Hi, I'd like us to do a handheld rubber extruder for truck tyre repair shops. They grind out an injury in the tyre, fill it with warm uncured rubber, then vulcanise. Today most of them press strips in by hand, which is slow and traps air. The operator should be able to feed in 6 mm rubber rope and lay a flat ribbon into an injury as narrow as 25 mm, at 15 kg an hour or better. Compounds differ, so the heat must be adjustable from 50 to 105 °C, and it should be ready 15 minutes after plugging in.

It's held in both hands or hung from a balancer with an 8 mm wire hook. Keep it under 5 kg and 520 mm long. People will lean on a grip with 150 N, and the balancer can snatch just as hard. Every bench has oiled air at 8 to 10 bar on a G1/4 male hose end, and a 220 V 50 Hz earthed socket for a GB 1002 plug. Whatever the operator holds, leans on or adjusts while working should stay under 60 °C, even idling at the hottest setting. Fingers mustn't reach moving parts (ISO 13857), and one failed heating part mustn't let it run away. Sooner or later a lump will cure inside: that must stall it, not break it, and a fitter must be able to clean it out with hand tools without opening the electrics.

We'd sell about 1,200 a year, and I want the build cost around 2,500 yuan. We're an ordinary small machinery maker with our own machine shop and welding bay. Foundries, moulders, sheet-metal shops, heat treaters, platers and the usual catalogue suppliers are all within reach.

---

## What 15 kg an hour asks for

15 kg/h of rubber at 1.15 g/cm³ is 217 cm³ a minute. A ram in a 50 mm cylinder would need 110 mm of stroke for one minute's work, then a reload. At the 100 bar I allow for stiff rubber, it would also push with 19.6 kN. A screw takes rope without stopping. In a 15 mm bore the same pressure gives 1.8 kN, and I design for 2 kN.

The screw is 14.9 mm across with a 16 mm lead, and its channel is 2.7 mm deep at the outlet. Drag flow, ½π²D²h·sinφ·cosφ, is about 0.9 cm³ a turn, or 0.68 after the flight's width and the drag of its sides. Less 30% back flow, 550 rpm delivers 18 kg/h. The same screw scaled to 12 mm would give half of that and miss the target.

The channel is 8 diameters long with its run-in groove. Twelve diameters would make the gun 530 mm long, past the 520 allowed, for mixing that ready-made compound doesn't need.

## A bought drill turns it

I allow 5 N m, which at 550 rpm is 290 W. Benches have both air and mains. An electric motor held at stall by cured rubber can burn out, while an air motor just stops. Developing our own motor, gears and valve for 1,200 guns a year would work against the 2,500 yuan. So I buy a complete pistol air drill without its chuck: 370 W, 16 N m stalled, G1/4 inlet, 40 mm nose. It brings its own grip and trigger.

A slit sleeve fills the space between the drill's nose and the housing's slit socket, and one clamp with an M6 bolt squeezes all three. With 5 kN in the bolt the squeeze is 2π × 5 = 31 kN. At a friction of 0.1 and 20 mm radius that is 63 N m, and perhaps 45 after the stiffness of socket and sleeve. The drill stalls long before the clamp slips.

## Keeping thrust out of the drill

A tang on the screw sits in a slotted coupling with about 1 mm of end play. The screw's collar pushes on a 51102 thrust bearing, then on the rear cap, its three M5 screws and the housing's bulkhead. Three more M5 screws close the loop to the barrel. Each carries about 670 N, or 47 MPa.

The rear cap is 46.5 mm across and the housing's chamber 47. Once drill and sleeve are off, cap and screw come out backward. The control box and its wiring stay shut.

## A light barrel that doesn't wear

The barrel is aluminium, which spreads heat well. In steel it would weigh about 1 kg more and take the gun past 5 kg. Aluminium would wear under the flight, so a nitrided steel liner is shrunk in.

Heater, thermostat bulb and thermal fuse lie in holes beside the bore. A band heater would take the outside, where feed mouth and side handle sit, and the guard clears the barrel by only 2.3 mm. The hot metal is roughly 0.5 kg of aluminium and 0.8 kg of steel, about 0.85 kJ/K. Heating it by 85 K takes 72 kJ, or 3.4 minutes at 350 W before losses. I expect ten minutes in use.

A capillary thermostat switches the heater directly, with no circuit board to buy or to shake loose. The 167 °C fuse is in series, in case its contact sticks.

## Stopping the heat before the hands

A 28 mm ring of GPO-3 laminate separates barrel and housing. Over about 1,300 mm² it passes some 0.014 W/K. The three stainless screws through it pass at most 3 × 19.6 mm² × 15 W/mK ÷ 28 mm = 0.03 W/K; carbon steel would pass about three times that. The screw's journal carries heat across too, and can't be avoided.

Drill, housing and control box are all on the cool side. The side handle mounts on the barrel, so it is plastic, with a 64 mm flange between hand and guard.

## Rope in, ribbon out

The rope passes a throat 24 × 8 mm, then slots of 25 × 9 in the barrel and 27 × 11 in the liner. Each is wider than the one above, so no ledge catches it. The throat narrows to 8 mm at 27 mm from the flight; ISO 13857 asks for 20.

The nozzle is a stainless tube pressed flat to a 2.5 × 14.3 mm opening. A union nut holds its collar, so the tip can be turned to any angle.

## How the pieces are made at 1,200 a year

Housing, barrel, caps and sleeve are turned from bar. Their seats must run true to one axis, and a casting would need the same bores machined after paying for a pattern. Liner and screw are nitrided and ground. Nipple and union nut start as hexagon bar.

The control box is laser cut and folded, with holes kept clear of the bends; a die-cast box wouldn't repay its tool. The guard is punched, rolled and welded to feed mouth and front cap. A flat along the barrel lets this weldment slide on from the front. Only handle and dial justify moulds, so they get even walls and draft.

Besides drill and bearing I buy the bush, grease nipple, heater, thermostat, fuse, lamp, terminals, gland, the cord with its plug, and all fasteners.

## Building it up

The liner is shrunk in first and left to cool, because a hot barrel would blow the fuse. Heater, bulb and fuse go in from behind, and the insulating ring keeps them there. The housing follows with the leads drawn out through its window, then the control box is clamped on and wired, and the window is closed round the leads with silicone. Screw, bearing and rear cap go in from behind. Guard, nipple and nozzle go on from the front, then clamp, sleeve and drill from behind. Cord, lid and side handle come last, the lid on a bead of silicone.

## Checked against the brief

**Output, 15 kg/h:** 18 worked out; to be tested.

**Rope and ribbon:** the ribbon is met, with a tip 18.3 × 6.5 mm outside for a 25 mm injury. The throat passes 6 mm rope; whether the 3.7 mm deep channel draws it in cleanly is to be tested.

**Heat, 50 to 105 °C:** met as a setting, since the dial covers 40 to 120. At full rate the ribbon leaves cooler than the dial says: 5 g/s heated by 85 K needs about 850 W, and heater and shaft together give 640. Even 15 kg/h would need 710, a miss. The operator throttles the trigger for a hotter ribbon.

**Ready in 15 minutes:** to be tested.

**Mass and length:** met as drawn. I set myself a ceiling of 4.5 kg and estimate 4.3; the length is 470 mm. The cover and the parts resized for stall must fit in the 0.7 kg left below the brief's 5 kg.

**Under 60 °C:** open at the nozzle until the gun has its own spanner, missed where hands feed the rope, to be tested elsewhere. Turning the nozzle means a spanner on hot metal, so one must be packed with each gun. It needs a 27 mm jaw, a 7 mm slot for the tip, and a plastic grip 100 mm away from both. In a minute heat creeps some √(14 mm²/s × 60 s) = 29 mm up the steel, so the grip stays cool.

With a 14 mm insulating ring I'd expect 59 to 64 °C on the housing, idling at 120 °C. The 28 mm ring roughly halves what laminate and screws pass and should keep the housing at 52 to 55, even in a 30 °C shop. The first gun must be measured, side handle included.

The guard is hotter still, perhaps 110 °C, and carries no grip or control. Hands feeding rope can still touch it, so guard and feed mouth need an insulating cover. How thick it must be is still to be worked out, and how it passes the side handle's flange, which clears the guard by 1.5 mm. It would also close the guard's vents.

**150 N on a grip:** not shown yet. At the middle of the side handle it is 9 N m, or 350 MPa in the stud's 6.4 mm neck even without help from its collar. Right at the handle's end it is 16 N m, or 620 MPa, and the collar has to help. The stud's preload, its thread in the barrel and the hot plastic round it must still be worked out; that end and the drill's own grip are to be tested.

**150 N on the hook:** met by calculation. Even with only the far edge of the hanging eye's foot welded, 150 N × 11 mm bends its 17 × 1.9 mm section to 160 MPa, and 304 yields at about 205. Its 10 mm hole takes the 8 mm hook.

**Fingers:** met at the throat, as above, if its tolerance only lets the 8 mm come out smaller: a wider slot needs 80 mm of distance. The 8 mm drain hole under the housing is also safe: it lies 19 mm from the turning collar, and a round hole of that size needs 5.

**Heating fault:** the fuse covers a stuck thermostat; to be tested.

**Stall:** met by calculation with the screw locked, missed with only the nozzle blocked. The screw's thinnest section sees 193 MPa of shear at 16 N m, about 240 at its radius; 31CrMoV9, hardened and tempered, yields in shear at about 500. A lump that only blocks the nozzle could drive the pressure far past the 100 bar I sized for: if it rises with the torque, 16 N m makes 100 × 16 ÷ 5 = 320 bar. The true figure is still to be worked out and tested, and every part from thrust bearing to nozzle must be sized for it.

**Cleaning:** access is met, with hand tools and the control box closed; how hard a cured lump holds the screw is to be tested. The gun must never be started cold, and should be run empty after work.

**Air and mains:** met by the drill's G1/4 port, good for 12 bar against the bench's 10, and the GB 1002 plug.

**2,500 yuan:** not costed; every piece must be priced at 1,200 a year before release. The bought drill, the plain thermostat, bar stock, folded sheet and only two moulds serve it.

Grinding dust holds steel and carbon, which can bridge live terminals, and the folded control box has gaps of up to about 2 mm. So neutral-cure silicone seals its lid, its edges on the housing, the thermostat's face and the lead window. Cleaning the screw never disturbs it; for an electrical repair the lid is cut free and sealed again. How well it keeps dust out is to be tested.

The model that follows has no spanner, no cover and no parts sized for the stall pressure; all five points below hold up its release.

1. Calculate the stall pressure and the side handle's joint, and resize what they overload.
2. Draw the spanner, design the cover for guard and feed mouth, then measure a gun idling.
3. Test the sealed control box in grinding dust.
4. Ask the buyer whether ribbon at 105 °C may come slower than 15 kg/h.
5. Price every piece at 1,200 a year.

design.py (build123d, millimetres) builds the pieces and their assembly, and ends with product, the parts list, where each made piece names the folder of its shop programs. Its other words: bodies: what moves as one, the first standing still; joins: how the copies of a body hold; joints: a tree, each at 0 in the pose drawn; holds_by: the pair that keeps a setting, or hand, or load; order: each copy with the way it comes from, and how far; show: about six seconds of the product at work; stands: false if it is held, hung or bolted down; in_place: wound, tied or threaded where it sits; yearly: how many are made in a year; spec: the ratings, loads, sizes and flows of such a product; harnesses: wires and cables with their ends, holds and runs, cut to length. Part 1 of 2:

FILE: design.py
"""Air-driven rubber extruder gun for tyre repair: 18 kg/h, heater 220 V 350 W."""
from math import asin, cos, degrees, dist, pi, radians, sin, sqrt, tan

from build123d import *


# Places along the gun. Angles about its axis count from +y toward +z.
AXIS_Z = 134  # the axis above the foot of the grip
DRILL_X, HOUSING_X, HOUSING_END, CAP_X = 150, 156, 273, 389
FEED_X, HANDLE_X, BOX_X, CLAMP_X = 303, 374, 222, 171.5
FLOOR_X, RING_X, LINER_X, BARREL_X, GUARD_X = 220, 235, 258, 263, 270  # the chamber's floor, and the rear ends of what enters the housing
SHEET, BEND_R = 1.21, 1.2  # guard, box and lid
PLATE_T = 0.46
TAP_DRILL = {3: 2.5, 4: 3.3, 5: 4.2, 6: 5, 8: 6.8}
PITCH = {3: 0.5, 4: 0.7, 5: 0.8, 6: 1, 8: 1.25}

# Drive housing: the cool part, which carries drill, bearing and control box
HOUSING_L = HOUSING_END - HOUSING_X
SOCKET_D, SOCKET_L, BODY_D, BODY_EDGE = 54, 31, 62, 1.5
CHAMBER_D, BEARING_BORE, COLLAR_BORE, PILOT_D, GUARD_SEAT_D = 47, 28.4, 24.5, 50, 57.4  # from back to front
SLIT_W, SLIT_L = 2, 27  # four slits under the clamp
SCREW_R, BARREL_SCREW_ANGLES, REAR_SCREW_ANGLES = 18.75, (10, 130, 250), (70, 190, 310)  # M5
WINDOW_X, WINDOW_Z, WINDOW_L, WINDOW_W, WINDOW_Y = 240, -3, 38, 9.525, -11  # lets the leads out into the box
EARTH_X, EARTH_Y, EARTH_Z, EARTH_FLAT, EARTH_THREAD_L = 228, -25.5, 11, (38, 11), 7.5  # M4; the flat runs on under the lamp
LAMP_POCKET_D, LAMP_NOTCH_X, LAMP_NOTCH_Z = 11.113, 203.5, 5.5  # the notch, in the back plate too, keeps the edges off the lamp's leads
GREASE_X, GREASE_ANGLE, GREASE_THREAD_L, GREASE_WAY_D = 224.5, 340, 7.5, 3  # M6, between the bearing's washers
DRAIN_X, DRAIN_D, DRAIN_ANGLE = 239.5, 8, 280  # for spent grease and for rubber that creeps past the journal

# Insulating ring, the heat break: by estimate it keeps the housing at 52 to 55 C at the top setting
RING_L, RING_PLAY, RING_DRAIN_L = BARREL_X - RING_X, 0.1, 21
NOTCH_W, NOTCH_R = 6.35, 18.75  # lets the leads out and keeps heater, bulb and fuse in

# Barrel
BARREL_L = CAP_X - BARREL_X
BARREL_D, TAIL_D, TAIL_L = 50, 47, 11  # air parts it from housing and guard
FEED_L, FEED_W, FEED_FLAT_Z, FEED_FLAT_X = 25, 9, 23.2, 294  # the mouth slides on over the flat
CAP_SCREW_ANGLES, BARREL_THREAD_L = (30, 150, 270), 14
WELL_R = 17.5  # circle of heater, bulb and fuse
HEATER_D, HEATER_L, HEATER_ANGLE = 8, 125, 219  # its hole goes through, so that a dead one can be knocked out
BULB_D, BULB_L, BULB_ANGLE = 6, 90, 187
FUSE_D, FUSE_L, FUSE_ANGLE = 6, 22, 158
WELL_SPARE, LEAD_L = 1, 3
WELLS = [(HEATER_D, BARREL_L, HEATER_ANGLE), (BULB_D + 0.1, BULB_L + WELL_SPARE, BULB_ANGLE), (FUSE_D + 0.1, FUSE_L + WELL_SPARE, FUSE_ANGLE)]
HANDLE_Y, HANDLE_SEAT_D = -23, 19.05  # spot face

# Thrust ball bearing 51102
THRUST_BALL_BEARING_BORE = 15  # bore of the shaft washer
THRUST_BALL_BEARING_OD = 28  # outside diameter of the housing washer
THRUST_BALL_BEARING_H = 9  # height
THRUST_BALL_BEARING_HB = 16  # bore of the housing washer, clear of the shaft
THRUST_BALL_BEARING_R = 0.3  # smallest corner radius of the washers
THRUST_BALL_BEARING_BALL = 4.762  # ball diameter
THRUST_BALL_BEARING_N = 12  # balls

# Liner and screw
BORE_D, LINER_D, LINER_FIT, LINER_FLANGE_D, LINER_FLANGE_L = 15, 20, 0.06, 26, 3  # 0.023 of the fit is lost at 120 C
LINER_L = CAP_X - LINER_X
LINER_SLOT = (FEED_L + 2, FEED_W + 2)  # it may go in 5 degrees off and still leave no ledge
SCREW_D, LEAD, TURNS, CREST, FLANK = 14.9, 16, 7, 1.6, 15  # left-hand flight
FEED_ROOT_D, TIP_ROOT_D = 7.5, 9.5  # the channel is 3.7 deep as far as the feed slot's end, and 2.7 in the last turn: depth ratio 1.37
RUN_IN, RUN_IN_R = 8, 2  # the groove that carries all the torque: 240 MPa of shear at stall
SHANK_D, SHANK_L, COLLAR_D, END_PLAY = 14.97, 30, 24, 0.3
WASHER_SEAT_D, WASHER_SEAT_L = 15.01, 3.5  # k6
JOURNAL_L, SCREW_NOSE_L = 36, 4  # the flight stays clear of the nipple when the collar lies on the ring
TANG_AF, TANG_L = 8, 11
THRUST_X = FLOOR_X + THRUST_BALL_BEARING_H  # the collar's back face
COLLAR_L = RING_X - END_PLAY - THRUST_X
COLLAR_BORE_X = THRUST_X + 1
FLIGHT_START = COLLAR_L + JOURNAL_L + RUN_IN
FLIGHT_END = FLIGHT_START + TURNS * LEAD
RISE_START, RISE_END = FEED_X + LINER_SLOT[0] / 2 - THRUST_X, FLIGHT_END - LEAD
BUSH_D, BUSH_BORE = 17, 15.04

# Rear cap, coupling and sleeve
REAR_CAP_D, REAR_CAP_L = 46.5, 10  # it centres itself on the screw's shank
HEAD_POCKET_W, HEAD_POCKET_L = 9.525, 5.5  # for the heads of the barrel screws
NOSE_D, NOSE_L, SHOULDER_L = 40, 31, 2  # the drill's nose and spindle shoulder
SPINDLE_D, SPINDLE_PITCH, SPINDLE_L = 9.525, 1.058, 12  # 3/8-24 UNF
COUPLING_D, COUPLING_L, COUPLING_BORE, COUPLING_THREAD_L, SLOT_W, SLOT_R = 20, 26, 8.5, 14, 8.18, 0.76
COUPLING_X = DRILL_X + NOSE_L + SHOULDER_L
SLEEVE_FLANGE_D, SLEEVE_FLANGE_L, SLEEVE_PLAY = 55, HOUSING_X - DRILL_X, 0.04

# Clamp
BAND_W, BAND_T, BAND_GAP = 26, 1.9, 6  # 5 kN in the bolt holds about 45 N m at the drill's nose
BAND_R = SOCKET_D / 2 + BAND_T
LUG_W, LUG_SPAN, LUG_END, LUG_HOLE_D, CLAMP_BOLT_Z = 15.88, 37, 40, 6.6, -33.5  # the band leaves each lug in line with the bolt's pull
EYE_W, EYE_T, EYE_TOP, EYE_CORNER, EYE_HOLE_D, EYE_HOLE_Z = 17, 1.9, 47.5, 5, 10, 39
EYE_FOOT, EYE_FOOT_ANGLE = 11, 13
EYE_KNEE_Z = (BAND_R + EYE_T / 2) / cos(radians(EYE_FOOT_ANGLE))

# Guard, feed mouth and front cap: one weldment, whose rear end floats in the housing
GUARD_D, GUARD_L = 57, 123
VENT_D, VENT_PITCH, VENT_ROWS, VENT_COUNT, VENT_START = 3, 7.5, 28, 16, 6.75
MOUTH_L, MOUTH_W, MOUTH_H, MOUTH_WALL = 32, 16, 15.88, 1.2
THROAT_L, THROAT_W, THROAT_SLANT = 24, 8, 30  # 8 wide at 27 from the flight keeps a fingertip out (ISO 13857)
MOUTH_FOOT = FEED_FLAT_Z + 0.3
OPENING_PLAY, HANDLE_HOLE_D, GUARD_END_PLAY = 0.3, 18, 0.5
CAP_L, CAP_RIM_L, CAP_FACE_D = 16, 3.5, 36
CAP_SPIGOT_D, CAP_SPIGOT_L = 54.2, GUARD_X + GUARD_L - CAP_X
CAP_RECESS_D, CAP_RECESS_L = LINER_FLANGE_D + 0.2, LINER_FLANGE_L + 0.2
CAP_SCREW_GRIP, COUNTERBORE_D = 8, 9.525

# Nipple, union nut and nozzle
FINE_PITCH, THREAD_RELIEF = 1.5, 2.5
NIPPLE_AF, NIPPLE_COLLAR_L, NIPPLE_HEX_L = 24, 3.5, 7
STUD_D, STUD_L, UNION_D, UNION_L, FUNNEL_L = 20, 13.5, 22, 12, 10  # M20 x 1.5 and M22 x 1.5
NIPPLE_X = CAP_X + LINER_FLANGE_L + STUD_L  # the stud's end seals on the liner, and the collar stays off the cap
NIPPLE_L = NIPPLE_COLLAR_L + NIPPLE_HEX_L + UNION_L
NUT_AF, NUT_L, NUT_WALL = 27, 19, 4
TUBE_D, TUBE_BORE, NOZZLE_L, ROUND_L, FLAT_L, FLAT_T, BEVEL = 14, 10, 54, 19, 18, 6.5, 25
NOZZLE_COLLAR_D, NOZZLE_COLLAR_L = 19, 4
NOZZLE_X = NIPPLE_X + NIPPLE_L
NUT_X = NOZZLE_X + NOZZLE_COLLAR_L + NUT_WALL - NUT_L

# Side handle, measured from its seat on the barrel
HANDLE_L, FLANGE_D, FLANGE_AT, GRIP_D, GRIP_STEP_AT, BELL_D = 107, 64, 7, 28, 63, 31
ROOT_COLLAR_D, ROOT_COLLAR_END, GROOVE_D, GROOVE_DEPTH, GROOVE_ANGLES = 30, 16, 8, 0.2, range(30, 151, 15)
HANDLE_NECK_D, HUB_D, HUB_END, HOLLOW_D = 17, 17, 27, 21.6
HANDLE_THREAD_L, HANDLE_RELIEF, HANDLE_COLLAR_L = 12, (6.4, 2), 6  # M8; the stud's steel collar takes the preload
ANCHOR_D, ANCHOR_END, ANCHOR_GROOVE_D, ANCHOR_GROOVE_AT, ANCHOR_GROOVE_W = 11, 24, 9, 14, 3  # knurled

# Control box; y and z from the gun's axis, x from the middle of the box
BOX_L, BOX_H, BOX_SCREW_SPAN = 64, 56, 53
STANDOFF_L, STANDOFF_AF, STANDOFF_THREAD_L = 40, 5.5, 6  # M3; they clamp the back plate to the housing
BACK_PLATE_Y, BACK_PLATE_TOP, BACK_PLATE_GAP = -BODY_D / 2 - SHEET, 5, 0.5
BOX_FRONT = BACK_PLATE_Y - STANDOFF_L - SHEET
BOX_BACK, BOX_ENDS = [-sqrt((BODY_D / 2) ** 2 - (BOX_H / 2 - SHEET - less) ** 2) for less in (0, BEND_R)]  # where top and ends meet the housing
DIAL_AT, DIAL_D, DIAL_H, DIAL_GAP, DIAL_TURN, DIAL_TICKS, DIAL_WALL = (6.5, -48), 41, 12, 1, 270, 17, 2
FIRST_TICK, INDEX_ANGLE, INDEX_L = 20, 160, 5
DIAL_PLAY, DIAL_BOSS_W, DIAL_BOSS_R, DIAL_SCREW_Z, DIAL_SCREW_L = 0.13, 7, 6.1, 5.5, 5  # socket and its M3 set screw
INDEX_AT = tuple(Vector(DIAL_AT) + Vector(DIAL_D / 2 + 1.5 + INDEX_L / 2, 0).rotate(Axis.Z, INDEX_ANGLE))[:2]
STAT_SPAN, STAT_SPINDLE_D, STAT_FLAT, STAT_SPINDLE_L, STAT_BODY = 28, 6, 4.6, 12, (36, 30, 22)
TAB_SPAN, TAB_Y, TAB_SIZE = 20, -10, (0.8, 6.3, 8)  # push-on tabs, IEC 61210, in front of the terminal strip
LAMP_AT, LAMP_D, LAMP_L = (-19.5, -27.5), 10, 16
GLAND_AT, GLAND_D, GLAND_AF, GLAND_H, GLAND_DOME_D, CORD_D = (-48, -15), 16, 22, 25, 20, 6.2  # M16 x 1.5
PLUG_D, TIE_T, TIED_STRANDS = 32, 0.6, [(1.5, 7), (-2, 1), (5, 1), (1.5, -5), (-5.5, -5)]  # y and z of each strand in the tie, from the gland's on
STUD_AT, EARTH_STUD_L, EARTH_NUT_H = (-58, 13), 12, 3.2  # M4 earth stud
TAG_T, TAG_L, TAG_BARREL_D, TAG_WIRE_Z = 0.8, 12, 3.2, 1.7  # ring terminal DIN 46234 4-1
STRIP_AT, STRIP_PITCH, CLINCH_H = (4.5, -14), 8, 1.5  # x, z on the back plate: its clamps face the lid
STRIP_W, STRIP_WIRE_Z = 16.5, 3.4
RATING_SIZE, RATING_Z, RIVET_SPAN = (42, 28), -1, (36, 22)
WARNING_L, WARNING_ANGLES, PIN_SPAN, PIN_ANGLES, PIN_DEPTH = 47, (30, 82), 41, (36, 76), 4
WARNING_X = 221
LAMP_HOLE_D, GLAND_HOLE_D, STAT_HOLE_D, RIVET_HOLE_D, PIN_HOLE_D, CLINCH_D = LAMP_D + 0.2, GLAND_D + 0.4, 10, 2.1, 2.3, 4.2
LID_GAP, LID_FLANGE_L, LID_SHOULDER = 0.5, BOX_L - 2 * SHEET - 1, 3  # the bottom lies between the box's ends and locates it

# Spring lock washer M4, DIN 127 B
SPRING_WASHER_OD = 7.6  # outer diameter, greatest
SPRING_WASHER_S = 0.9  # thickness, pressed flat
SPRING_WASHER_B = 1.5  # width of the section

# Air drill, from its nose shoulder
DRILL_L, MOTOR_D, BOOT_D, BOOT_BAND_D, BOOT_BAND_L = 138, 46, 50, 54, 33
TRIGGER_AT, TRIGGER_STROKE, INLET_X = (-57, -47), 4, -102
GRIP_ROWS = [(-12, -124, -57, 16), (-22, -124, -57, 16), (-30, -116, -57, 15.5), (-38, -104, -57, 15), (-48, -101, -57, 15), (-60, -102.5, -58, 15), (-72, -105.5, -63, 15),
             (-88, -110, -67, 15), (-104, -114, -70, 15), (-118, -118, -72, 15), (-127, -119, -69, 15), (-132, -117, -71, 13.5)]  # z, back, front, half width

UP = (Align.CENTER, Align.CENTER, Align.MIN)
DOWN = (Align.CENTER, Align.CENTER, Align.MAX)


def polar(radius, angle):
    return radius * cos(radians(angle)), radius * sin(radians(angle))


def radial(x, radius, angle):
    """A place on a cylinder about the x axis, with its z pointing outward."""
    return Rot(angle - 90, 0, 0) * Pos(x, 0, radius)


def drilled(d, depth):
    """A blind hole down from z = 0, with the drill's point."""
    with BuildPart() as hole:
        with BuildSketch(Plane.XZ):
            Polygon((0, 0), (0, -depth - 0.3 * d), (d / 2, -depth), (d / 2, 0), align=None)
        revolve(axis=Axis.Z)
    return hole.part


def tapped(d, depth):
    """A blind thread down from z = 0, drilled three pitches deeper."""
    with BuildPart() as hole:
        add(drilled(TAP_DRILL[d], depth + 3 * PITCH[d]))
        Cylinder(d / 2, depth, align=DOWN)
    return hole.part


def vents():
    """Place along the guard and angle of each hole: staggered rows that keep off the seam, the mouth and the handle."""
    holes = []
    for row in range(1, VENT_ROWS):
        angle, odd = row * 360 / VENT_ROWS - 90, row % 2
        for k in range(VENT_COUNT - odd):
            x = VENT_START + (k + odd / 2) * VENT_PITCH
            by_mouth = dist((max(abs(x + GUARD_X - FEED_X) - (MOUTH_L - MOUTH_W) / 2, 0), radians(angle - 90) * GUARD_D / 2), (0, 0)) < MOUTH_W / 2 + 1.5 * VENT_D
            by_handle = dist((x + GUARD_X, radians(angle - 180) * GUARD_D / 2), (HANDLE_X, 0)) < HANDLE_HOLE_D / 2 + 1.5 * VENT_D
            if not (by_mouth or by_handle):
                holes.append((x, angle))
    return holes


def make_drive_housing():
    floor, collar, ring, seat = [x - HOUSING_X for x in (FLOOR_X, COLLAR_BORE_X, RING_X, GUARD_X - GUARD_END_PLAY)]
    with BuildPart() as housing:
        with BuildSketch():
            Polygon((0, CHAMBER_D / 2 + 0.5), (0.5, CHAMBER_D / 2), (floor, CHAMBER_D / 2), (floor, BEARING_BORE / 2), (collar, BEARING_BORE / 2), (collar, COLLAR_BORE / 2),
                    (ring, COLLAR_BORE / 2), (ring, PILOT_D / 2), (seat - 0.5, PILOT_D / 2), (seat, PILOT_D / 2 + 0.5), (seat, GUARD_SEAT_D / 2), (HOUSING_L, GUARD_SEAT_D / 2),
                    (HOUSING_L, BODY_D / 2 - BODY_EDGE), (HOUSING_L - BODY_EDGE, BODY_D / 2), (SOCKET_L + 0.5, BODY_D / 2), (SOCKET_L, BODY_D / 2 - 0.5), (SOCKET_L, SOCKET_D / 2),
                    (0.5, SOCKET_D / 2), (0, SOCKET_D / 2 - 0.5), align=None)
        revolve(axis=Axis.X)
        with BuildSketch(Plane.YZ):  # slits
            Rectangle(BODY_D, SLIT_W)
            Rectangle(SLIT_W, BODY_D)
        extrude(amount=SLIT_L, mode=Mode.SUBTRACT)
        with BuildSketch(Plane.YZ.offset(floor)):  # through the bulkhead
            for d, angles in ((5.5, BARREL_SCREW_ANGLES), (5, REAR_SCREW_ANGLES)):
                with Locations(*[polar(SCREW_R, a) for a in angles]):
                    Circle(d / 2)
        extrude(amount=ring - floor, mode=Mode.SUBTRACT)
        with BuildSketch(Plane.XZ.offset(-WINDOW_Y)):
            with Locations((WINDOW_X - HOUSING_X, WINDOW_Z)):
                SlotOverall(WINDOW_L, WINDOW_W, rotation=90)
        with BuildSketch(Plane.XZ.offset(-EARTH_Y)):  # flat for the earth terminal
            with Locations((EARTH_X - HOUSING_X - (EARTH_FLAT[0] - EARTH_FLAT[1]) / 2, EARTH_Z)):
                SlotOverall(*EARTH_FLAT)
            with Locations((LAMP_NOTCH_X - HOUSING_X, LAMP_NOTCH_Z)):
                Circle(WINDOW_W / 2)
        with BuildSketch(Plane.XZ):  # M3 for the standoffs
            with Locations((BOX_X - HOUSING_X, 0)), GridLocations(BOX_SCREW_SPAN, 0, 2, 1):
                Circle(3 / 2)
        extrude(amount=BODY_D, mode=Mode.SUBTRACT)
        with Locations(Location((EARTH_X - HOUSING_X, EARTH_Y, EARTH_Z), (90, 0, 0))):
            add(tapped(4, EARTH_THREAD_L), mode=Mode.SUBTRACT)
        with Locations((BOX_X - HOUSING_X + LAMP_AT[0], LAMP_AT[1], BOX_H / 2)):
            Cylinder(LAMP_POCKET_D / 2, LAMP_L + 0.5, align=DOWN, mode=Mode.SUBTRACT)
        with Locations(radial(GREASE_X - HOUSING_X, BODY_D / 2, GREASE_ANGLE)):
            add(tapped(6, GREASE_THREAD_L), mode=Mode.SUBTRACT)
            Cylinder(GREASE_WAY_D / 2, BODY_D / 2, align=DOWN, mode=Mode.SUBTRACT)
        with Locations(radial(DRAIN_X - HOUSING_X, BODY_D / 2, DRAIN_ANGLE)):
            Cylinder(DRAIN_D / 2, BODY_D / 2, align=DOWN, mode=Mode.SUBTRACT)
        with Locations(*[radial(WARNING_X - HOUSING_X + side * PIN_SPAN / 2, BODY_D / 2, a) for side in (-1, 1) for a in PIN_ANGLES]):
            add(drilled(2, PIN_DEPTH), mode=Mode.SUBTRACT)
    return housing.part


def notch(radius, angle, width):
    """A slot from this radius out through a rim, to be added to a sketch."""
    return Location(polar(radius + 10, angle), angle) * SlotCenterToCenter(20, width, mode=Mode.PRIVATE)


def make_insulating_ring():
    """It centres the liner's tail in the housing, and stops the screw's collar."""
    with BuildPart() as ring:
        with BuildSketch(Plane.YZ):
            Circle((PILOT_D - RING_PLAY) / 2)
            Circle((LINER_D + LINER_FIT + RING_PLAY) / 2, mode=Mode.SUBTRACT)
            with Locations(*[polar(SCREW_R, a) for a in BARREL_SCREW_ANGLES]):
                Circle(5.5 / 2, mode=Mode.SUBTRACT)
            add([notch(NOTCH_R, a, NOTCH_W) for _, _, a in WELLS], mode=Mode.SUBTRACT)
        extrude(amount=RING_L)
        with BuildSketch(Plane.YZ):
            add([notch(LINER_D / 4, DRAIN_ANGLE, NOTCH_W), notch(NOTCH_R, (BULB_ANGLE + FUSE_ANGLE) / 2, NOTCH_W)])  # the second gives the capillary room to turn into the window
        extrude(amount=RING_DRAIN_L, mode=Mode.SUBTRACT)
    return ring.part


def make_barrel():
    with BuildPart() as barrel:
        with BuildSketch():
            Polygon((0, LINER_D / 2), (BARREL_L - 0.5, LINER_D / 2), (BARREL_L, LINER_D / 2 + 0.5), (BARREL_L, BARREL_D / 2 - 0.5), (BARREL_L - 0.5, BARREL_D / 2),
                    (TAIL_L + (BARREL_D - TAIL_D) / 2, BARREL_D / 2), (TAIL_L, TAIL_D / 2), (0, TAIL_D / 2), align=None)
        revolve(axis=Axis.X)
        with BuildSketch(Plane.XY.offset(FEED_FLAT_Z)):
            with Locations(((FEED_FLAT_X + CAP_X) / 2 - BARREL_X, 0)):
                SlotCenterToCenter(CAP_X - FEED_FLAT_X, HANDLE_SEAT_D)
        with BuildSketch():  # feed slot
            with Locations((FEED_X - BARREL_X, 0)):
                SlotOverall(FEED_L, FEED_W)
        extrude(amount=BARREL_D, mode=Mode.SUBTRACT)
        with Locations(radial(HANDLE_X - BARREL_X, -HANDLE_Y, 180)):
            Cylinder(HANDLE_SEAT_D / 2, 5, align=UP, mode=Mode.SUBTRACT)
            Cylinder(8 / 2, -HANDLE_Y, align=DOWN, mode=Mode.SUBTRACT)  # M8
        for x, turn, angles in ((0, -90, BARREL_SCREW_ANGLES), (BARREL_L, 90, CAP_SCREW_ANGLES)):
            with Locations(*[Location((x, *polar(SCREW_R, a)), (0, turn, 0)) for a in angles]):
                add(tapped(5, BARREL_THREAD_L), mode=Mode.SUBTRACT)
        for d, depth, angle in WELLS:
            with Locations(Location((0, *polar(WELL_R, angle)), (0, -90, 0))):
                Cylinder(d / 2, depth, align=DOWN, mode=Mode.SUBTRACT)
    return barrel.part


def make_liner():
    outer, end = (LINER_D + LINER_FIT) / 2, LINER_L + LINER_FLANGE_L
    with BuildPart() as liner:
        with BuildSketch():
            Polygon((0, BORE_D / 2), (end, BORE_D / 2), (end, LINER_FLANGE_D / 2), (LINER_L, LINER_FLANGE_D / 2), (LINER_L, outer), (2, outer), (0, outer - 0.5), align=None)
        revolve(axis=Axis.X)
        with BuildSketch():
            with Locations((FEED_X - LINER_X, 0)):
                SlotOverall(*LINER_SLOT)
        extrude(amount=LINER_D, mode=Mode.SUBTRACT)
    return liner.part


def make_screw():
    """Its origin is the collar's back face."""
    end, feed, tip, crest = FLIGHT_END + SCREW_NOSE_L, FEED_ROOT_D / 2, TIP_ROOT_D / 2, SCREW_D / 2
    foot = CREST / 2 + (crest - feed + 0.5) * tan(radians(FLANK))
    with BuildPart() as turn:  # one turn of the flight, which stands in the root
        with BuildLine() as path:
            Helix(LEAD, LEAD, crest, lefthand=True)
        with BuildSketch(Plane.XZ):
            Polygon((feed - 0.5, -foot), (crest, -CREST / 2), (crest, CREST / 2), (feed - 0.5, foot), align=None)
        sweep(path=path.line, is_frenet=True)
    with BuildPart() as screw:
        with BuildSketch():
            Polygon((FLIGHT_START, 0), (FLIGHT_END, 0), (FLIGHT_END, tip), (RISE_END, tip), (RISE_START, feed), (FLIGHT_START, feed), align=None)
        revolve(axis=Axis.X)
        for k in range(TURNS + 1):
            add(Location((FLIGHT_START + (k - 0.5) * LEAD, 0, 0), (0, 90, 0)) * turn.part)
        split(bisect_by=Plane.YZ.offset(FLIGHT_START))
        split(bisect_by=Plane.YZ.offset(FLIGHT_END), keep=Keep.BOTTOM)
        with BuildSketch() as section:
            Polygon((-SHANK_L, 0), (FLIGHT_START, 0), (FLIGHT_START, feed), (FLIGHT_START - RUN_IN, feed), (FLIGHT_START - RUN_IN, crest), (COLLAR_L, crest),
                    (COLLAR_L, COLLAR_D / 2), (0, COLLAR_D / 2), (0, WASHER_SEAT_D / 2), (-WASHER_SEAT_L, WASHER_SEAT_D / 2), (-WASHER_SEAT_L, SHANK_D / 2),
                    (1 - SHANK_L, SHANK_D / 2), (-SHANK_L, SHANK_D / 2 - 1), align=None)
            fillet(section.vertices().sort_by_distance((FLIGHT_START - RUN_IN, feed))[0], RUN_IN_R)
            Polygon((FLIGHT_END, 0), (end, 0), (end, tip - 1.5), (end - 1.5, tip), (FLIGHT_END, tip), align=None)
        revolve(axis=Axis.X)
        with BuildSketch(Plane.YZ.offset(-SHANK_L)):  # tang
            with GridLocations(TANG_AF + SHANK_D, 0, 2, 1):
                Rectangle(SHANK_D, SHANK_D)
        extrude(amount=TANG_L, mode=Mode.SUBTRACT)
    return screw.part


def make_rear_cap():
    with BuildPart() as cap:
        with BuildSketch(Plane.YZ):
            Circle(REAR_CAP_D / 2)
            Circle(BUSH_D / 2, mode=Mode.SUBTRACT)
            with Locations(*[polar(SCREW_R, a) for a in REAR_SCREW_ANGLES]):
                Circle(5.5 / 2, mode=Mode.SUBTRACT)
        extrude(amount=REAR_CAP_L)
        with BuildSketch(Plane.YZ.offset(REAR_CAP_L)):
            add([notch(SCREW_R, a, HEAD_POCKET_W) for a in BARREL_SCREW_ANGLES])
        extrude(amount=-HEAD_POCKET_L, mode=Mode.SUBTRACT)
    return cap.part


def make_coupling():
    outer = COUPLING_D / 2
    with BuildPart() as coupling:
        with BuildSketch():
            Polygon((0, SPINDLE_D / 2), (COUPLING_THREAD_L, SPINDLE_D / 2), (COUPLING_THREAD_L, COUPLING_BORE / 2), (COUPLING_L, COUPLING_BORE / 2),
                    (COUPLING_L, outer), (0.5, outer), (0, outer - 0.5), align=None)
        revolve(axis=Axis.X)
        with BuildSketch():
            with Locations((COUPLING_L, 0)):
                RectangleRounded(2 * TANG_L, SLOT_W, SLOT_R)
        extrude(amount=COUPLING_D, both=True, mode=Mode.SUBTRACT)
    return coupling.part


def make_sleeve():
    inner, outer, flange = (NOSE_D + SLEEVE_PLAY) / 2, (CHAMBER_D - SLEEVE_PLAY) / 2, SLEEVE_FLANGE_D / 2
    with BuildPart() as sleeve:
        with BuildSketch():
            Polygon((0, inner), (NOSE_L, inner), (NOSE_L, outer - 0.5), (NOSE_L - 0.5, outer), (SLEEVE_FLANGE_L, outer), (SLEEVE_FLANGE_L, flange - 0.5),
                    (SLEEVE_FLANGE_L - 0.5, flange), (0, flange), align=None)
        revolve(axis=Axis.X)
        with BuildSketch(Plane.YZ):  # slit
            Rectangle(SLIT_W, SLEEVE_FLANGE_D, align=(Align.CENTER, Align.MAX))
        extrude(amount=NOSE_L, mode=Mode.SUBTRACT)
    return sleeve.part


def make_clamp_band():
    half_gap = degrees(asin(BAND_GAP / SOCKET_D))
    with BuildPart() as band:
        with BuildSketch(Plane.XY.rotated((half_gap - 90, 0, 0))):
            with Locations((0, SOCKET_D / 2)):
                Rectangle(BAND_W, BAND_T, align=(Align.CENTER, Align.MIN))
        revolve(axis=Axis.X, revolution_arc=360 - 2 * half_gap)
    return band.part


def make_clamp_lug():
    """Its origin is the gun's axis; its hollow top lies against the band."""
    with BuildPart() as lug:
        with BuildSketch(Plane.YZ):
            with Locations((BAND_GAP / 2, -LUG_END)):
                Rectangle((LUG_SPAN - BAND_GAP) / 2, LUG_END / 2, align=(Align.MIN, Align.MIN))
            Circle(BAND_R, mode=Mode.SUBTRACT)
        extrude(amount=LUG_W / 2, both=True)
        with Locations(Location((0, 0, CLAMP_BOLT_Z), (90, 0, 0))):
            Hole(LUG_HOLE_D / 2, LUG_SPAN)
    return lug.part


def make_hanging_eye():
    """Its origin is the knee between upright and foot."""
    with BuildPart() as eye:
        with BuildSketch(Plane.YZ):
            with BuildLine():
                FilletPolyline((0, EYE_TOP - EYE_KNEE_Z), (0, 0), polar(EYE_FOOT, 180 + EYE_FOOT_ANGLE), radius=1.5 * EYE_T)
            trace(line_width=EYE_T)
        extrude(amount=EYE_W / 2, both=True)
        fillet(eye.edges().filter_by(Axis.Y).group_by(Axis.Z)[-1], EYE_CORNER)
        with Locations(Location((0, 0, EYE_HOLE_Z - EYE_KNEE_Z), (90, 0, 0))):
            Hole(EYE_HOLE_D / 2)
    return eye.part


def make_guard():
    with BuildPart() as guard:
        with BuildSketch(Plane.YZ):
            Circle(GUARD_D / 2)
            Circle(GUARD_D / 2 - SHEET, mode=Mode.SUBTRACT)
        extrude(amount=GUARD_L)
        with BuildSketch():
            with Locations((FEED_X - GUARD_X, 0)):
                SlotOverall(MOUTH_L + OPENING_PLAY, MOUTH_W + OPENING_PLAY)
        extrude(amount=GUARD_D, mode=Mode.SUBTRACT)
        with Locations(radial(HANDLE_X - GUARD_X, GUARD_D / 2, 180)):
            Cylinder(HANDLE_HOLE_D / 2, 10, mode=Mode.SUBTRACT)
        with Locations(*[radial(x, GUARD_D / 2, angle) for x, angle in vents()]):
            Cylinder(VENT_D / 2, 4, mode=Mode.SUBTRACT)
    return guard.part


def make_feed_mouth():
    with BuildPart() as mouth:
        with BuildSketch():
            SlotOverall(MOUTH_L, MOUTH_W)
            SlotOverall(THROAT_L, THROAT_W, mode=Mode.SUBTRACT)
        extrude(amount=MOUTH_H)
        with BuildSketch(Plane.XY.offset(MOUTH_H)):  # funnel
            SlotOverall(MOUTH_L - 2 * MOUTH_WALL, MOUTH_W - 2 * MOUTH_WALL)
        extrude(amount=-MOUTH_H / 2, taper=THROAT_SLANT, mode=Mode.SUBTRACT)
    return mouth.part


def make_front_cap():
    with BuildPart() as cap:
        with BuildSketch():
            Polygon((0, CAP_RECESS_D / 2), (CAP_RECESS_L, CAP_RECESS_D / 2), (CAP_RECESS_L, STUD_D / 2), (CAP_L, STUD_D / 2), (CAP_L, CAP_FACE_D / 2), (CAP_SPIGOT_L + CAP_RIM_L, GUARD_D / 2),
                    (CAP_SPIGOT_L, GUARD_D / 2), (CAP_SPIGOT_L, CAP_SPIGOT_D / 2), (0.5, CAP_SPIGOT_D / 2), (0, CAP_SPIGOT_D / 2 - 0.5), align=None)
        revolve(axis=Axis.X)
        with Locations(*[Location((CAP_L, *polar(SCREW_R, a)), (0, 90, 0)) for a in CAP_SCREW_ANGLES]):
            CounterBoreHole(5.5 / 2, COUNTERBORE_D / 2, CAP_L - CAP_SCREW_GRIP)
    return cap.part


def make_nipple():
    """Its origin is the shoulder next to the front cap."""
    flat, corner, stud, union, hex_end = NIPPLE_AF / 2, NIPPLE_AF / sqrt(3), STUD_D / 2, UNION_D / 2, NIPPLE_COLLAR_L + NIPPLE_HEX_L
    with BuildPart() as nipple:
        with BuildSketch():
            Polygon((-STUD_L, BORE_D / 2), (FUNNEL_L - STUD_L, TUBE_BORE / 2), (NIPPLE_L, TUBE_BORE / 2), (NIPPLE_L, union - 1), (NIPPLE_L - 1, union),
                    (hex_end + THREAD_RELIEF, union), (hex_end + THREAD_RELIEF, union - 1.1), (hex_end, union - 1.1), (hex_end, flat), (hex_end - 1.2, corner + 0.1),
                    (NIPPLE_COLLAR_L + 1.2, corner + 0.1), (NIPPLE_COLLAR_L, flat - 0.2), (0, flat - 0.2), (0, stud - 1.1), (-THREAD_RELIEF, stud - 1.1), (-THREAD_RELIEF, stud),
                    (1 - STUD_L, stud), (-STUD_L, stud - 1), align=None)
        revolve(axis=Axis.X)
        with BuildSketch(Plane.YZ):
            RegularPolygon(flat, 6, major_radius=False)
        extrude(amount=NIPPLE_L, both=True, mode=Mode.INTERSECT)
    return nipple.part


def make_union_nut():
    flat, corner, depth = NUT_AF / 2, NUT_AF / sqrt(3), NUT_L - NUT_WALL
    with BuildPart() as nut:
        with BuildSketch():
            Polygon((0, UNION_D / 2), (depth - 3, UNION_D / 2), (depth - 3, UNION_D / 2 + 0.2), (depth, UNION_D / 2 + 0.2), (depth, TUBE_D / 2 + 0.15), (NUT_L, TUBE_D / 2 + 0.15),
                    (NUT_L, flat - 1), (NUT_L - 2.4, corner + 0.1), (1.4, corner + 0.1), (0, flat - 0.2), align=None)
        revolve(axis=Axis.X)
        with BuildSketch(Plane.YZ):
            RegularPolygon(flat, 6, major_radius=False)
        extrude(amount=NUT_L, mode=Mode.INTERSECT)
    return nut.part


def make_nozzle():
    """A collared tube whose end is pressed flat once the union nut is on it."""
    with BuildPart() as nozzle:
        with BuildSketch(Plane.YZ):
            Circle(NOZZLE_COLLAR_D / 2)
        extrude(amount=NOZZLE_COLLAR_L)
        for d, mode in ((TUBE_D, Mode.ADD), (TUBE_BORE, Mode.SUBTRACT)):
            thick = d - (TUBE_D - FLAT_T)
            wide = thick + pi / 2 * (d - thick)  # the wall keeps its length
            with BuildSketch(Plane.YZ):
                Circle(d / 2)
            extrude(amount=ROUND_L, mode=mode)
            with BuildSketch(Plane.YZ.offset(ROUND_L)):
                Circle(d / 2)
            with BuildSketch(Plane.YZ.offset(NOZZLE_L - FLAT_L)) as flat:
                SlotOverall(wide, thick, rotation=90)
            loft(mode=mode)
            extrude(Plane.YZ.offset(NOZZLE_L - FLAT_L) * flat.sketch_local, amount=FLAT_L, dir=(1, 0, 0), mode=mode)
        split(bisect_by=Plane((NOZZLE_L, FLAT_T / 2, 0), z_dir=(*polar(1, -BEVEL), 0)), keep=Keep.BOTTOM)
    return nozzle.part


def make_handle_stud():
    """Along z from its seat on the barrel."""
    (relief, relief_l), anchor, groove = HANDLE_RELIEF, ANCHOR_D / 2, ANCHOR_GROOVE_D / 2
    with BuildPart() as stud:
        with BuildSketch(Plane.XZ) as section:
            Polygon((0, -HANDLE_THREAD_L), (3, -HANDLE_THREAD_L), (8 / 2, 1 - HANDLE_THREAD_L), (8 / 2, -relief_l), (relief / 2, -relief_l), (relief / 2, 0), (HANDLE_NECK_D / 2, 0),
                    (HANDLE_NECK_D / 2, HANDLE_COLLAR_L), (anchor, HANDLE_COLLAR_L), (anchor, ANCHOR_GROOVE_AT), (groove, ANCHOR_GROOVE_AT), (groove, ANCHOR_GROOVE_AT + ANCHOR_GROOVE_W),
                    (anchor, ANCHOR_GROOVE_AT + ANCHOR_GROOVE_W), (anchor, ANCHOR_END), (0, ANCHOR_END), align=None)
            fillet(section.vertices().sort_by_distance((anchor, HANDLE_COLLAR_L))[0], 0.4)
        revolve(axis=Axis.Z)
    return stud.part


def make_side_handle():
    """Along z from its stud's seat; moulded over that stud."""
    neck, collar, grip, hollow = HANDLE_NECK_D / 2, ROOT_COLLAR_D / 2, GRIP_D / 2, HOLLOW_D / 2
    with BuildPart() as handle:
        with BuildSketch(Plane.XZ) as section:
            Polygon((0, HANDLE_COLLAR_L), (neck, HANDLE_COLLAR_L), (neck, FLANGE_AT), (FLANGE_D / 2, FLANGE_AT + 1.6), (FLANGE_D / 2, FLANGE_AT + 3.4), (collar, FLANGE_AT + 4.6),
                    (collar, ROOT_COLLAR_END), (grip, ROOT_COLLAR_END + 1), (grip, GRIP_STEP_AT - 0.7), (grip + 0.5, GRIP_STEP_AT), (grip, GRIP_STEP_AT + 0.7), (grip, HANDLE_L - 7),
                    (BELL_D / 2, HANDLE_L - 3), (BELL_D / 2, HANDLE_L), (hollow + 2.2, HANDLE_L), (hollow + 0.9, HANDLE_L - 5), (hollow, FLANGE_AT + 3.5), (HUB_D / 2 + 0.3, FLANGE_AT + 3.5),
                    (HUB_D / 2, HUB_END), (0, HUB_END), align=None)
            fillet(section.vertices().sort_by_distance((collar, FLANGE_AT + 4.6))[0], 2)
            fillet(section.vertices().sort_by_distance((BELL_D / 2, HANDLE_L))[0], 1.5)
            fillet(section.vertices().filter_by_position(Axis.Y, FLANGE_AT + 3.45, FLANGE_AT + 3.55), 0.6)
        revolve(axis=Axis.Z)
        for start, end in ((ROOT_COLLAR_END + 3, GRIP_STEP_AT - 2), (GRIP_STEP_AT + 2, HANDLE_L - 9)):  # fine grooves, which keep off the mould's parting
            with BuildSketch(Plane.XY.offset(start)):
                with Locations(*[polar(grip + GROOVE_D / 2 - GROOVE_DEPTH, side * a) for side in (-1, 1) for a in GROOVE_ANGLES]):
                    Circle(GROOVE_D / 2)
            extrude(amount=end - start, mode=Mode.SUBTRACT)
        add(make_handle_stud(), mode=Mode.SUBTRACT)
    return handle.part


def make_control_box():
    """Top and both ends; the ends are cut to sit on the housing."""
    x, z = (BOX_L - SHEET) / 2, BOX_H / 2 - SHEET
    with BuildPart() as box:
        with BuildSketch(Plane.XZ.offset(-BOX_ENDS)):
            with BuildLine():
                FilletPolyline((-x, -BOX_H / 2), (-x, z + SHEET / 2), (x, z + SHEET / 2), (x, -BOX_H / 2), radius=BEND_R + SHEET / 2)
            trace(line_width=SHEET)
        extrude(amount=BOX_ENDS - BOX_FRONT - SHEET)
        Cylinder(BODY_D / 2, 2 * BOX_L, rotation=(0, 90, 0), mode=Mode.SUBTRACT)
        with Locations((0, BOX_ENDS, z)):  # the top runs on between the bends
            Box(BOX_L - 2 * (SHEET + BEND_R), BOX_BACK - BOX_ENDS, SHEET, align=(Align.CENTER, Align.MIN, Align.MIN))
        with BuildSketch(Plane.XY.offset(BOX_H / 2)):
            with Locations(LAMP_AT):
                Circle(LAMP_HOLE_D / 2)
            with Locations(DIAL_AT):
                Circle(STAT_HOLE_D / 2)
                with GridLocations(STAT_SPAN, 0, 2, 1):
                    Circle(4.5 / 2)
        extrude(amount=-SHEET, mode=Mode.SUBTRACT)
        with BuildSketch(Plane.XY.offset(BOX_H / 2)):  # the dial's index
            with Locations(INDEX_AT):
                Rectangle(INDEX_L, 0.4, rotation=INDEX_ANGLE)
        extrude(amount=-0.3, mode=Mode.SUBTRACT)
        with BuildSketch(Plane.YZ):
            with Locations(GLAND_AT):
                Circle(GLAND_HOLE_D / 2)
            with Locations(STUD_AT):
                Circle(4.5 / 2)
        extrude(amount=-BOX_L, mode=Mode.SUBTRACT)
    return box.part


def make_back_plate():
    """Welded between the box's ends; its x and y are the box's x and z."""
    with BuildPart() as plate:
        with BuildSketch():
            with Locations((0, BACK_PLATE_TOP)):
                Rectangle(BOX_L - 2 * SHEET, BACK_PLATE_TOP + BOX_H / 2 - SHEET - BACK_PLATE_GAP, align=(Align.CENTER, Align.MAX))
            with Locations((WINDOW_X - BOX_X, WINDOW_Z)):  # for the leads
                SlotOverall(WINDOW_L, WINDOW_W, rotation=90, mode=Mode.SUBTRACT)
            with Locations((LAMP_NOTCH_X - BOX_X, LAMP_NOTCH_Z)):
                Circle(WINDOW_W / 2, mode=Mode.SUBTRACT)
            with GridLocations(BOX_SCREW_SPAN, 0, 2, 1):
                Circle(3.4 / 2, mode=Mode.SUBTRACT)
            with Locations(STRIP_AT), GridLocations(0, STRIP_PITCH, 1, 2):
                Circle(CLINCH_D / 2, mode=Mode.SUBTRACT)
        extrude(amount=SHEET)
    return plate.part


def make_box_lid():
    """Front and bottom of the control box."""
    y, z = BOX_FRONT + SHEET / 2, (SHEET - BOX_H) / 2
    with BuildPart() as lid:
        with BuildSketch(Plane.YZ):
            with BuildLine():
                FilletPolyline((y, BOX_H / 2), (y, z), (BOX_BACK - LID_GAP, z), radius=BEND_R + SHEET / 2)
            trace(line_width=SHEET)
        extrude(amount=BOX_L / 2, both=True)
        with Locations((0, 0, LID_SHOULDER - BOX_H / 2)), GridLocations(LID_FLANGE_L + 10, 0, 2, 1):
            Box(10, -2 * BOX_FRONT, 10, align=DOWN, mode=Mode.SUBTRACT)
        with BuildSketch(Plane.XZ.offset(-BOX_FRONT)):
            with GridLocations(BOX_SCREW_SPAN, 0, 2, 1):
                Circle(3.4 / 2)
            with Locations((0, RATING_Z)), GridLocations(*RIVET_SPAN, 2, 2):
                Circle(RIVET_HOLE_D / 2)
        extrude(amount=-SHEET, mode=Mode.SUBTRACT)
    return lid.part


def make_dial_moulding():
    outer = DIAL_D / 2
    with BuildPart() as dial:
        with BuildSketch(Plane.XZ) as section:
            Polygon((outer, 0), (outer - 0.4, DIAL_H), (0, DIAL_H), (0, 1), (4.5, 1), (4.7, DIAL_H - DIAL_WALL), (outer - 0.4 - DIAL_WALL, DIAL_H - DIAL_WALL), (outer - DIAL_WALL, 0), align=None)
            fillet(section.vertices().group_by(Axis.Y)[-2], 0.6)
            fillet(section.vertices().group_by(Axis.Y)[-1].sort_by(Axis.X)[-1], 1.2)
        revolve(axis=Axis.Z)
        with BuildSketch(Plane.XY.offset(DIAL_H - DIAL_WALL)):  # boss for the set screw
            Rectangle(DIAL_BOSS_W + 0.3, DIAL_BOSS_R, align=(Align.CENTER, Align.MIN))
        extrude(amount=1.5 + DIAL_WALL - DIAL_H, taper=1)
        with BuildSketch():  # socket for the flatted spindle
            Circle(STAT_SPINDLE_D / 2 + DIAL_PLAY)
            split(bisect_by=Plane.XZ.offset(STAT_SPINDLE_D / 2 - STAT_FLAT - DIAL_PLAY))
        extrude(amount=STAT_SPINDLE_L - SHEET - DIAL_GAP, taper=0.52, mode=Mode.SUBTRACT)
        with BuildSketch(Plane.XY.offset(DIAL_H)):  # a tick each 5 C from 40 to 120, long at the tens
            for k in range(DIAL_TICKS):
                with PolarLocations(outer - 2, 1, start_angle=FIRST_TICK + k * DIAL_TURN / (DIAL_TICKS - 1)):
                    Rectangle(2.5 if k % 2 else 4.5, 1, align=(Align.MAX, Align.CENTER))
        extrude(amount=-0.4, mode=Mode.SUBTRACT)
    return dial.part


def make_dial():
    with BuildPart() as dial:
        add(make_dial_moulding())
        with Locations(Location((0, 0, DIAL_SCREW_Z), (-90, 0, 0))):
            Cylinder(3 / 2, DIAL_BOSS_R, align=UP, mode=Mode.SUBTRACT)  # M3
            with Locations((0, 0, DIAL_BOSS_R)):
                Cylinder(3.4 / 2, DIAL_D, align=UP, mode=Mode.SUBTRACT)  # the way in through the rim
    return dial.part


def make_rating_plate():
    with BuildPart() as plate:
        with BuildSketch():
            RectangleRounded(*RATING_SIZE, 1)
            with GridLocations(*RIVET_SPAN, 2, 2):
                Circle(RIVET_HOLE_D / 2, mode=Mode.SUBTRACT)
        extrude(amount=PLATE_T)
    return plate.part


def make_warning_plate():
    with BuildPart() as plate:
        with BuildSketch(Plane.XY.rotated((WARNING_ANGLES[0], 0, 0))):
            with Locations((0, BODY_D / 2)):
                Rectangle(WARNING_L, PLATE_T, align=(Align.CENTER, Align.MIN))
        revolve(axis=Axis.X, revolution_arc=WARNING_ANGLES[1] - WARNING_ANGLES[0])
        with Locations(*[radial(side * PIN_SPAN / 2, BODY_D / 2, a) for side in (-1, 1) for a in PIN_ANGLES]):
            Cylinder(PIN_HOLE_D / 2, 2, mode=Mode.SUBTRACT)
    return plate.part


# Bought: the air drill, a unit whose motor, gears and valve stay undrawn


def make_drill_housing():
    with BuildPart() as housing:
        with BuildSketch(Plane.XZ):  # neck
            Polygon((-90, 0), (-82, -57), (TRIGGER_AT[0], -57), (TRIGGER_AT[0], 0), align=None)
        extrude(amount=13.5, both=True)
        fillet(housing.edges().filter_by(Axis.Z).group_by(Axis.X)[-1], 4)
        with BuildSketch(Plane.XZ):  # core of the grip
            Polygon((-88, -50), (-102, -100), (-80, -100), (-70, -50), align=None)
        extrude(amount=9, both=True)
        with BuildSketch() as section:
            Polygon((3 - DRILL_L, 0), (NOSE_L - 8, 0), (NOSE_L - 8, 8.6), (NOSE_L, 8.6), (NOSE_L, NOSE_D / 2), (0, NOSE_D / 2), (0, MOTOR_D / 2), (3 - DRILL_L, MOTOR_D / 2), align=None)
            fillet(section.vertices().group_by(Axis.X)[0].sort_by(Axis.Y)[-1], 9)
        revolve(axis=Axis.X)
        with Locations((INLET_X, 0, -AXIS_Z)):  # air inlet, G1/4 port
            Cylinder(10.2, 36, align=UP)
            Cylinder(13.16 / 2, 13, align=UP, mode=Mode.SUBTRACT)
            Cylinder(4, 30, align=UP, mode=Mode.SUBTRACT)
        with Locations(Location((TRIGGER_AT[0], 0, TRIGGER_AT[1]), (0, 90, 0))):
            Cylinder(6, 12, align=DOWN, mode=Mode.SUBTRACT)
        with BuildSketch(Plane.XZ.offset(12.5), Plane.XZ.offset(-15.5)):  # a notch each side of the valve
            with Locations((TRIGGER_AT[0] - 2, TRIGGER_AT[1] - 5.5)):
                SlotOverall(12, 2.5)
        extrude(amount=3, mode=Mode.SUBTRACT)
    return housing.part

def make_drill_boot():
    with BuildPart() as boot:
        with BuildSketch() as section:
            Polygon((-DRILL_L, 0), (-0.5, 0), (-0.5, BOOT_BAND_D / 2), (2 - BOOT_BAND_L, BOOT_BAND_D / 2), (-BOOT_BAND_L - 1, BOOT_D / 2), (-DRILL_L, BOOT_D / 2), align=None)
            fillet(section.vertices().group_by(Axis.X)[0].sort_by(Axis.Y)[-1], 11)
        revolve(axis=Axis.X)
        with BuildSketch(Plane.XZ):  # open above for the housing, and below for the grip
            with Locations((-BOOT_BAND_L - 1.5, 14.5)):
                RectangleRounded(89, 30, 5, align=(Align.MAX, Align.MIN))
            with Locations((TRIGGER_AT[0] + 2, -9)):
                RectangleRounded(71, 30, 3, align=(Align.MAX, Align.MAX))
        extrude(amount=BOOT_D, both=True, mode=Mode.SUBTRACT)
        with BuildSketch(*[Plane(radial(-16, BOOT_BAND_D / 2 - 1, a)) for a in range(42, 139, 24)]):  # flutes
            RectangleRounded(24, 4.5, 1.5)
        with BuildSketch(*[Plane(radial(-77, BOOT_D / 2 - 0.9, a)) for a in (10, 170)]):  # side panels
            RectangleRounded(80, 9, 2)
        with BuildSketch(*[Plane(radial(-128, BOOT_D / 2 - 1.2, a)) for a in (15, 23, 157, 165)]):  # ribbed tail
            Rectangle(10, 1.5)
        with BuildSketch(*[Plane(radial(-19, BOOT_BAND_D / 2 - 1, a)) for a in (8, 172)]):
            Ellipse(12, 6)
        extrude(amount=2, mode=Mode.SUBTRACT)
        add(make_drill_housing(), mode=Mode.SUBTRACT)
    return boot.part


def make_drill_grip():
    with BuildPart() as grip:
        for z, back, front, half in GRIP_ROWS:
            with BuildSketch(Plane.XY.offset(z)):
                with Locations(((back + front) / 2, 0)):
                    RectangleRounded(front - back, 2 * half, half - 3)
        loft()
        with BuildSketch(Plane.YZ.offset(-125.5)):  # saddle under the motor
            Circle(BOOT_D / 2 - 0.8)
            split(bisect_by=Plane.XZ.offset(9.5))
        extrude(amount=45)
        with BuildSketch(Plane.XZ):  # the housing's neck shows here
            Polygon((-86, 0), (-80, -24), (-68, -57), (-40, -57), (-40, 0), align=None)
        extrude(amount=BOOT_D, both=True, mode=Mode.SUBTRACT)
        with BuildSketch(Plane.XZ.offset(14.3)) as panel:
            Polygon((-89, -70), (-101, -120), (-78, -120), (-68, -70), align=None)
            fillet(panel.vertices(), 4)
            with Locations(*[(-98 - 1.6 * k, -72 - 6 * k) for k in range(9)]):  # ribbed back
                Rectangle(9, 1.5)
        recess = extrude(amount=3, mode=Mode.SUBTRACT)
        mirror(recess, Plane.XZ, mode=Mode.SUBTRACT)
        with Locations((INLET_X, 0, -AXIS_Z)):
            Cylinder(10.2, 36, align=UP, mode=Mode.SUBTRACT)
            with Locations((20, 0)):  # exhaust
                Cylinder(5, 20, align=UP, mode=Mode.SUBTRACT)
        add(make_drill_housing(), mode=Mode.SUBTRACT)
    return grip.part


def make_drill_valve_bush():
    with BuildPart() as bush:
        with BuildSketch():
            RegularPolygon(8, 6, major_radius=False)
        extrude(amount=4)
        Cylinder(6.01, 12, align=DOWN)
        with Locations((0, 0, 4)):
            Cylinder(4.6, 8 + TRIGGER_STROKE, align=DOWN, mode=Mode.SUBTRACT)
    return bush.part


def make_drill_trigger():
    with BuildPart() as trigger:
        with BuildSketch(Plane.XZ):
            Polygon((0, -4), (4.5, -4), (4.5, 8.2), (9, 10), (9, 12), (0, 11.5), align=None)
        revolve(axis=Axis.Z)
        fillet(trigger.edges().filter_by(GeomType.CIRCLE).sort_by(Axis.Z)[-1], 0.8)
    return trigger.part


def make_drill_spindle():
    with BuildPart() as spindle:
        Cylinder(8.5, SHOULDER_L + 7.9, align=DOWN)
        Cylinder(SPINDLE_D / 2, SPINDLE_L, align=UP)
    return spindle.part


# Bought: bearings, electrics and fasteners


def make_tube(outside, bore, length):
    with BuildPart() as tube:
        Cylinder(outside / 2, length, align=UP)
        Hole(bore / 2)
    return tube.part


def thrust_ball_bearing_helper(bore, outside):
    with BuildPart() as washer:
        Cylinder(outside / 2, (THRUST_BALL_BEARING_H - 0.55 * THRUST_BALL_BEARING_BALL) / 2, align=(Align.CENTER, Align.CENTER, Align.MIN))
        Cylinder(bore / 2, THRUST_BALL_BEARING_H, mode=Mode.SUBTRACT)
        fillet(washer.edges().filter_by(GeomType.CIRCLE).group_by(Axis.Z)[0], THRUST_BALL_BEARING_R)
        with Locations((0, 0, THRUST_BALL_BEARING_H / 2 + 0.02 * THRUST_BALL_BEARING_BALL - 0.02)):
            Torus((THRUST_BALL_BEARING_BORE + THRUST_BALL_BEARING_OD) / 4, 0.52 * THRUST_BALL_BEARING_BALL, mode=Mode.SUBTRACT)  # the groove that the balls run in
    return washer.part


def make_thrust_ball_bearing_housing_washer():
    return thrust_ball_bearing_helper(THRUST_BALL_BEARING_HB, THRUST_BALL_BEARING_OD)


def make_thrust_ball_bearing_balls():
    with BuildPart() as balls:
        Cylinder((THRUST_BALL_BEARING_BORE + THRUST_BALL_BEARING_OD) / 4 + 0.58 * THRUST_BALL_BEARING_BALL, 0.35 * THRUST_BALL_BEARING_BALL)  # the cage
        Cylinder((THRUST_BALL_BEARING_BORE + THRUST_BALL_BEARING_OD) / 4 - 0.58 * THRUST_BALL_BEARING_BALL, THRUST_BALL_BEARING_H, mode=Mode.SUBTRACT)
        with PolarLocations((THRUST_BALL_BEARING_BORE + THRUST_BALL_BEARING_OD) / 4, THRUST_BALL_BEARING_N):
            Sphere(THRUST_BALL_BEARING_BALL / 2)
    return Pos(0, 0, THRUST_BALL_BEARING_H / 2) * balls.part


def make_thrust_ball_bearing_shaft_washer():
    return Location((0, 0, THRUST_BALL_BEARING_H), (180, 0, 0)) * thrust_ball_bearing_helper(THRUST_BALL_BEARING_BORE, THRUST_BALL_BEARING_OD - 0.2)


def make_probe(d, length, seal):
    """Heater, bulb or fuse: a rod along z, and the seal through which its leads leave it."""
    with BuildPart() as probe:
        Cylinder(d / 2, length, align=UP)
        Cylinder(seal / 2, LEAD_L, align=DOWN)
    return probe.part


def make_thermostat():
    with BuildPart() as thermostat:
        Box(*STAT_BODY, align=DOWN)
        fillet(thermostat.edges().filter_by(Axis.Z), 3)
        with Locations((0, TAB_Y, -STAT_BODY[2])), GridLocations(TAB_SPAN, 0, 2, 1):
            Box(*TAB_SIZE, align=DOWN)
        Hole(STAT_SPINDLE_D / 2 + 0.1, 4.2)
        with GridLocations(STAT_SPAN, 0, 2, 1):
            Hole(4 / 2, 7)  # M4
    return thermostat.part


def make_thermostat_spindle():
    with BuildPart() as spindle:
        with Locations((0, 0, -4)):
            Cylinder(STAT_SPINDLE_D / 2, STAT_SPINDLE_L + 4, align=UP)
        with Locations((0, STAT_FLAT, 2)):
            Box(STAT_SPINDLE_D, STAT_SPINDLE_D, STAT_SPINDLE_L, align=UP, mode=Mode.SUBTRACT)
    return spindle.part
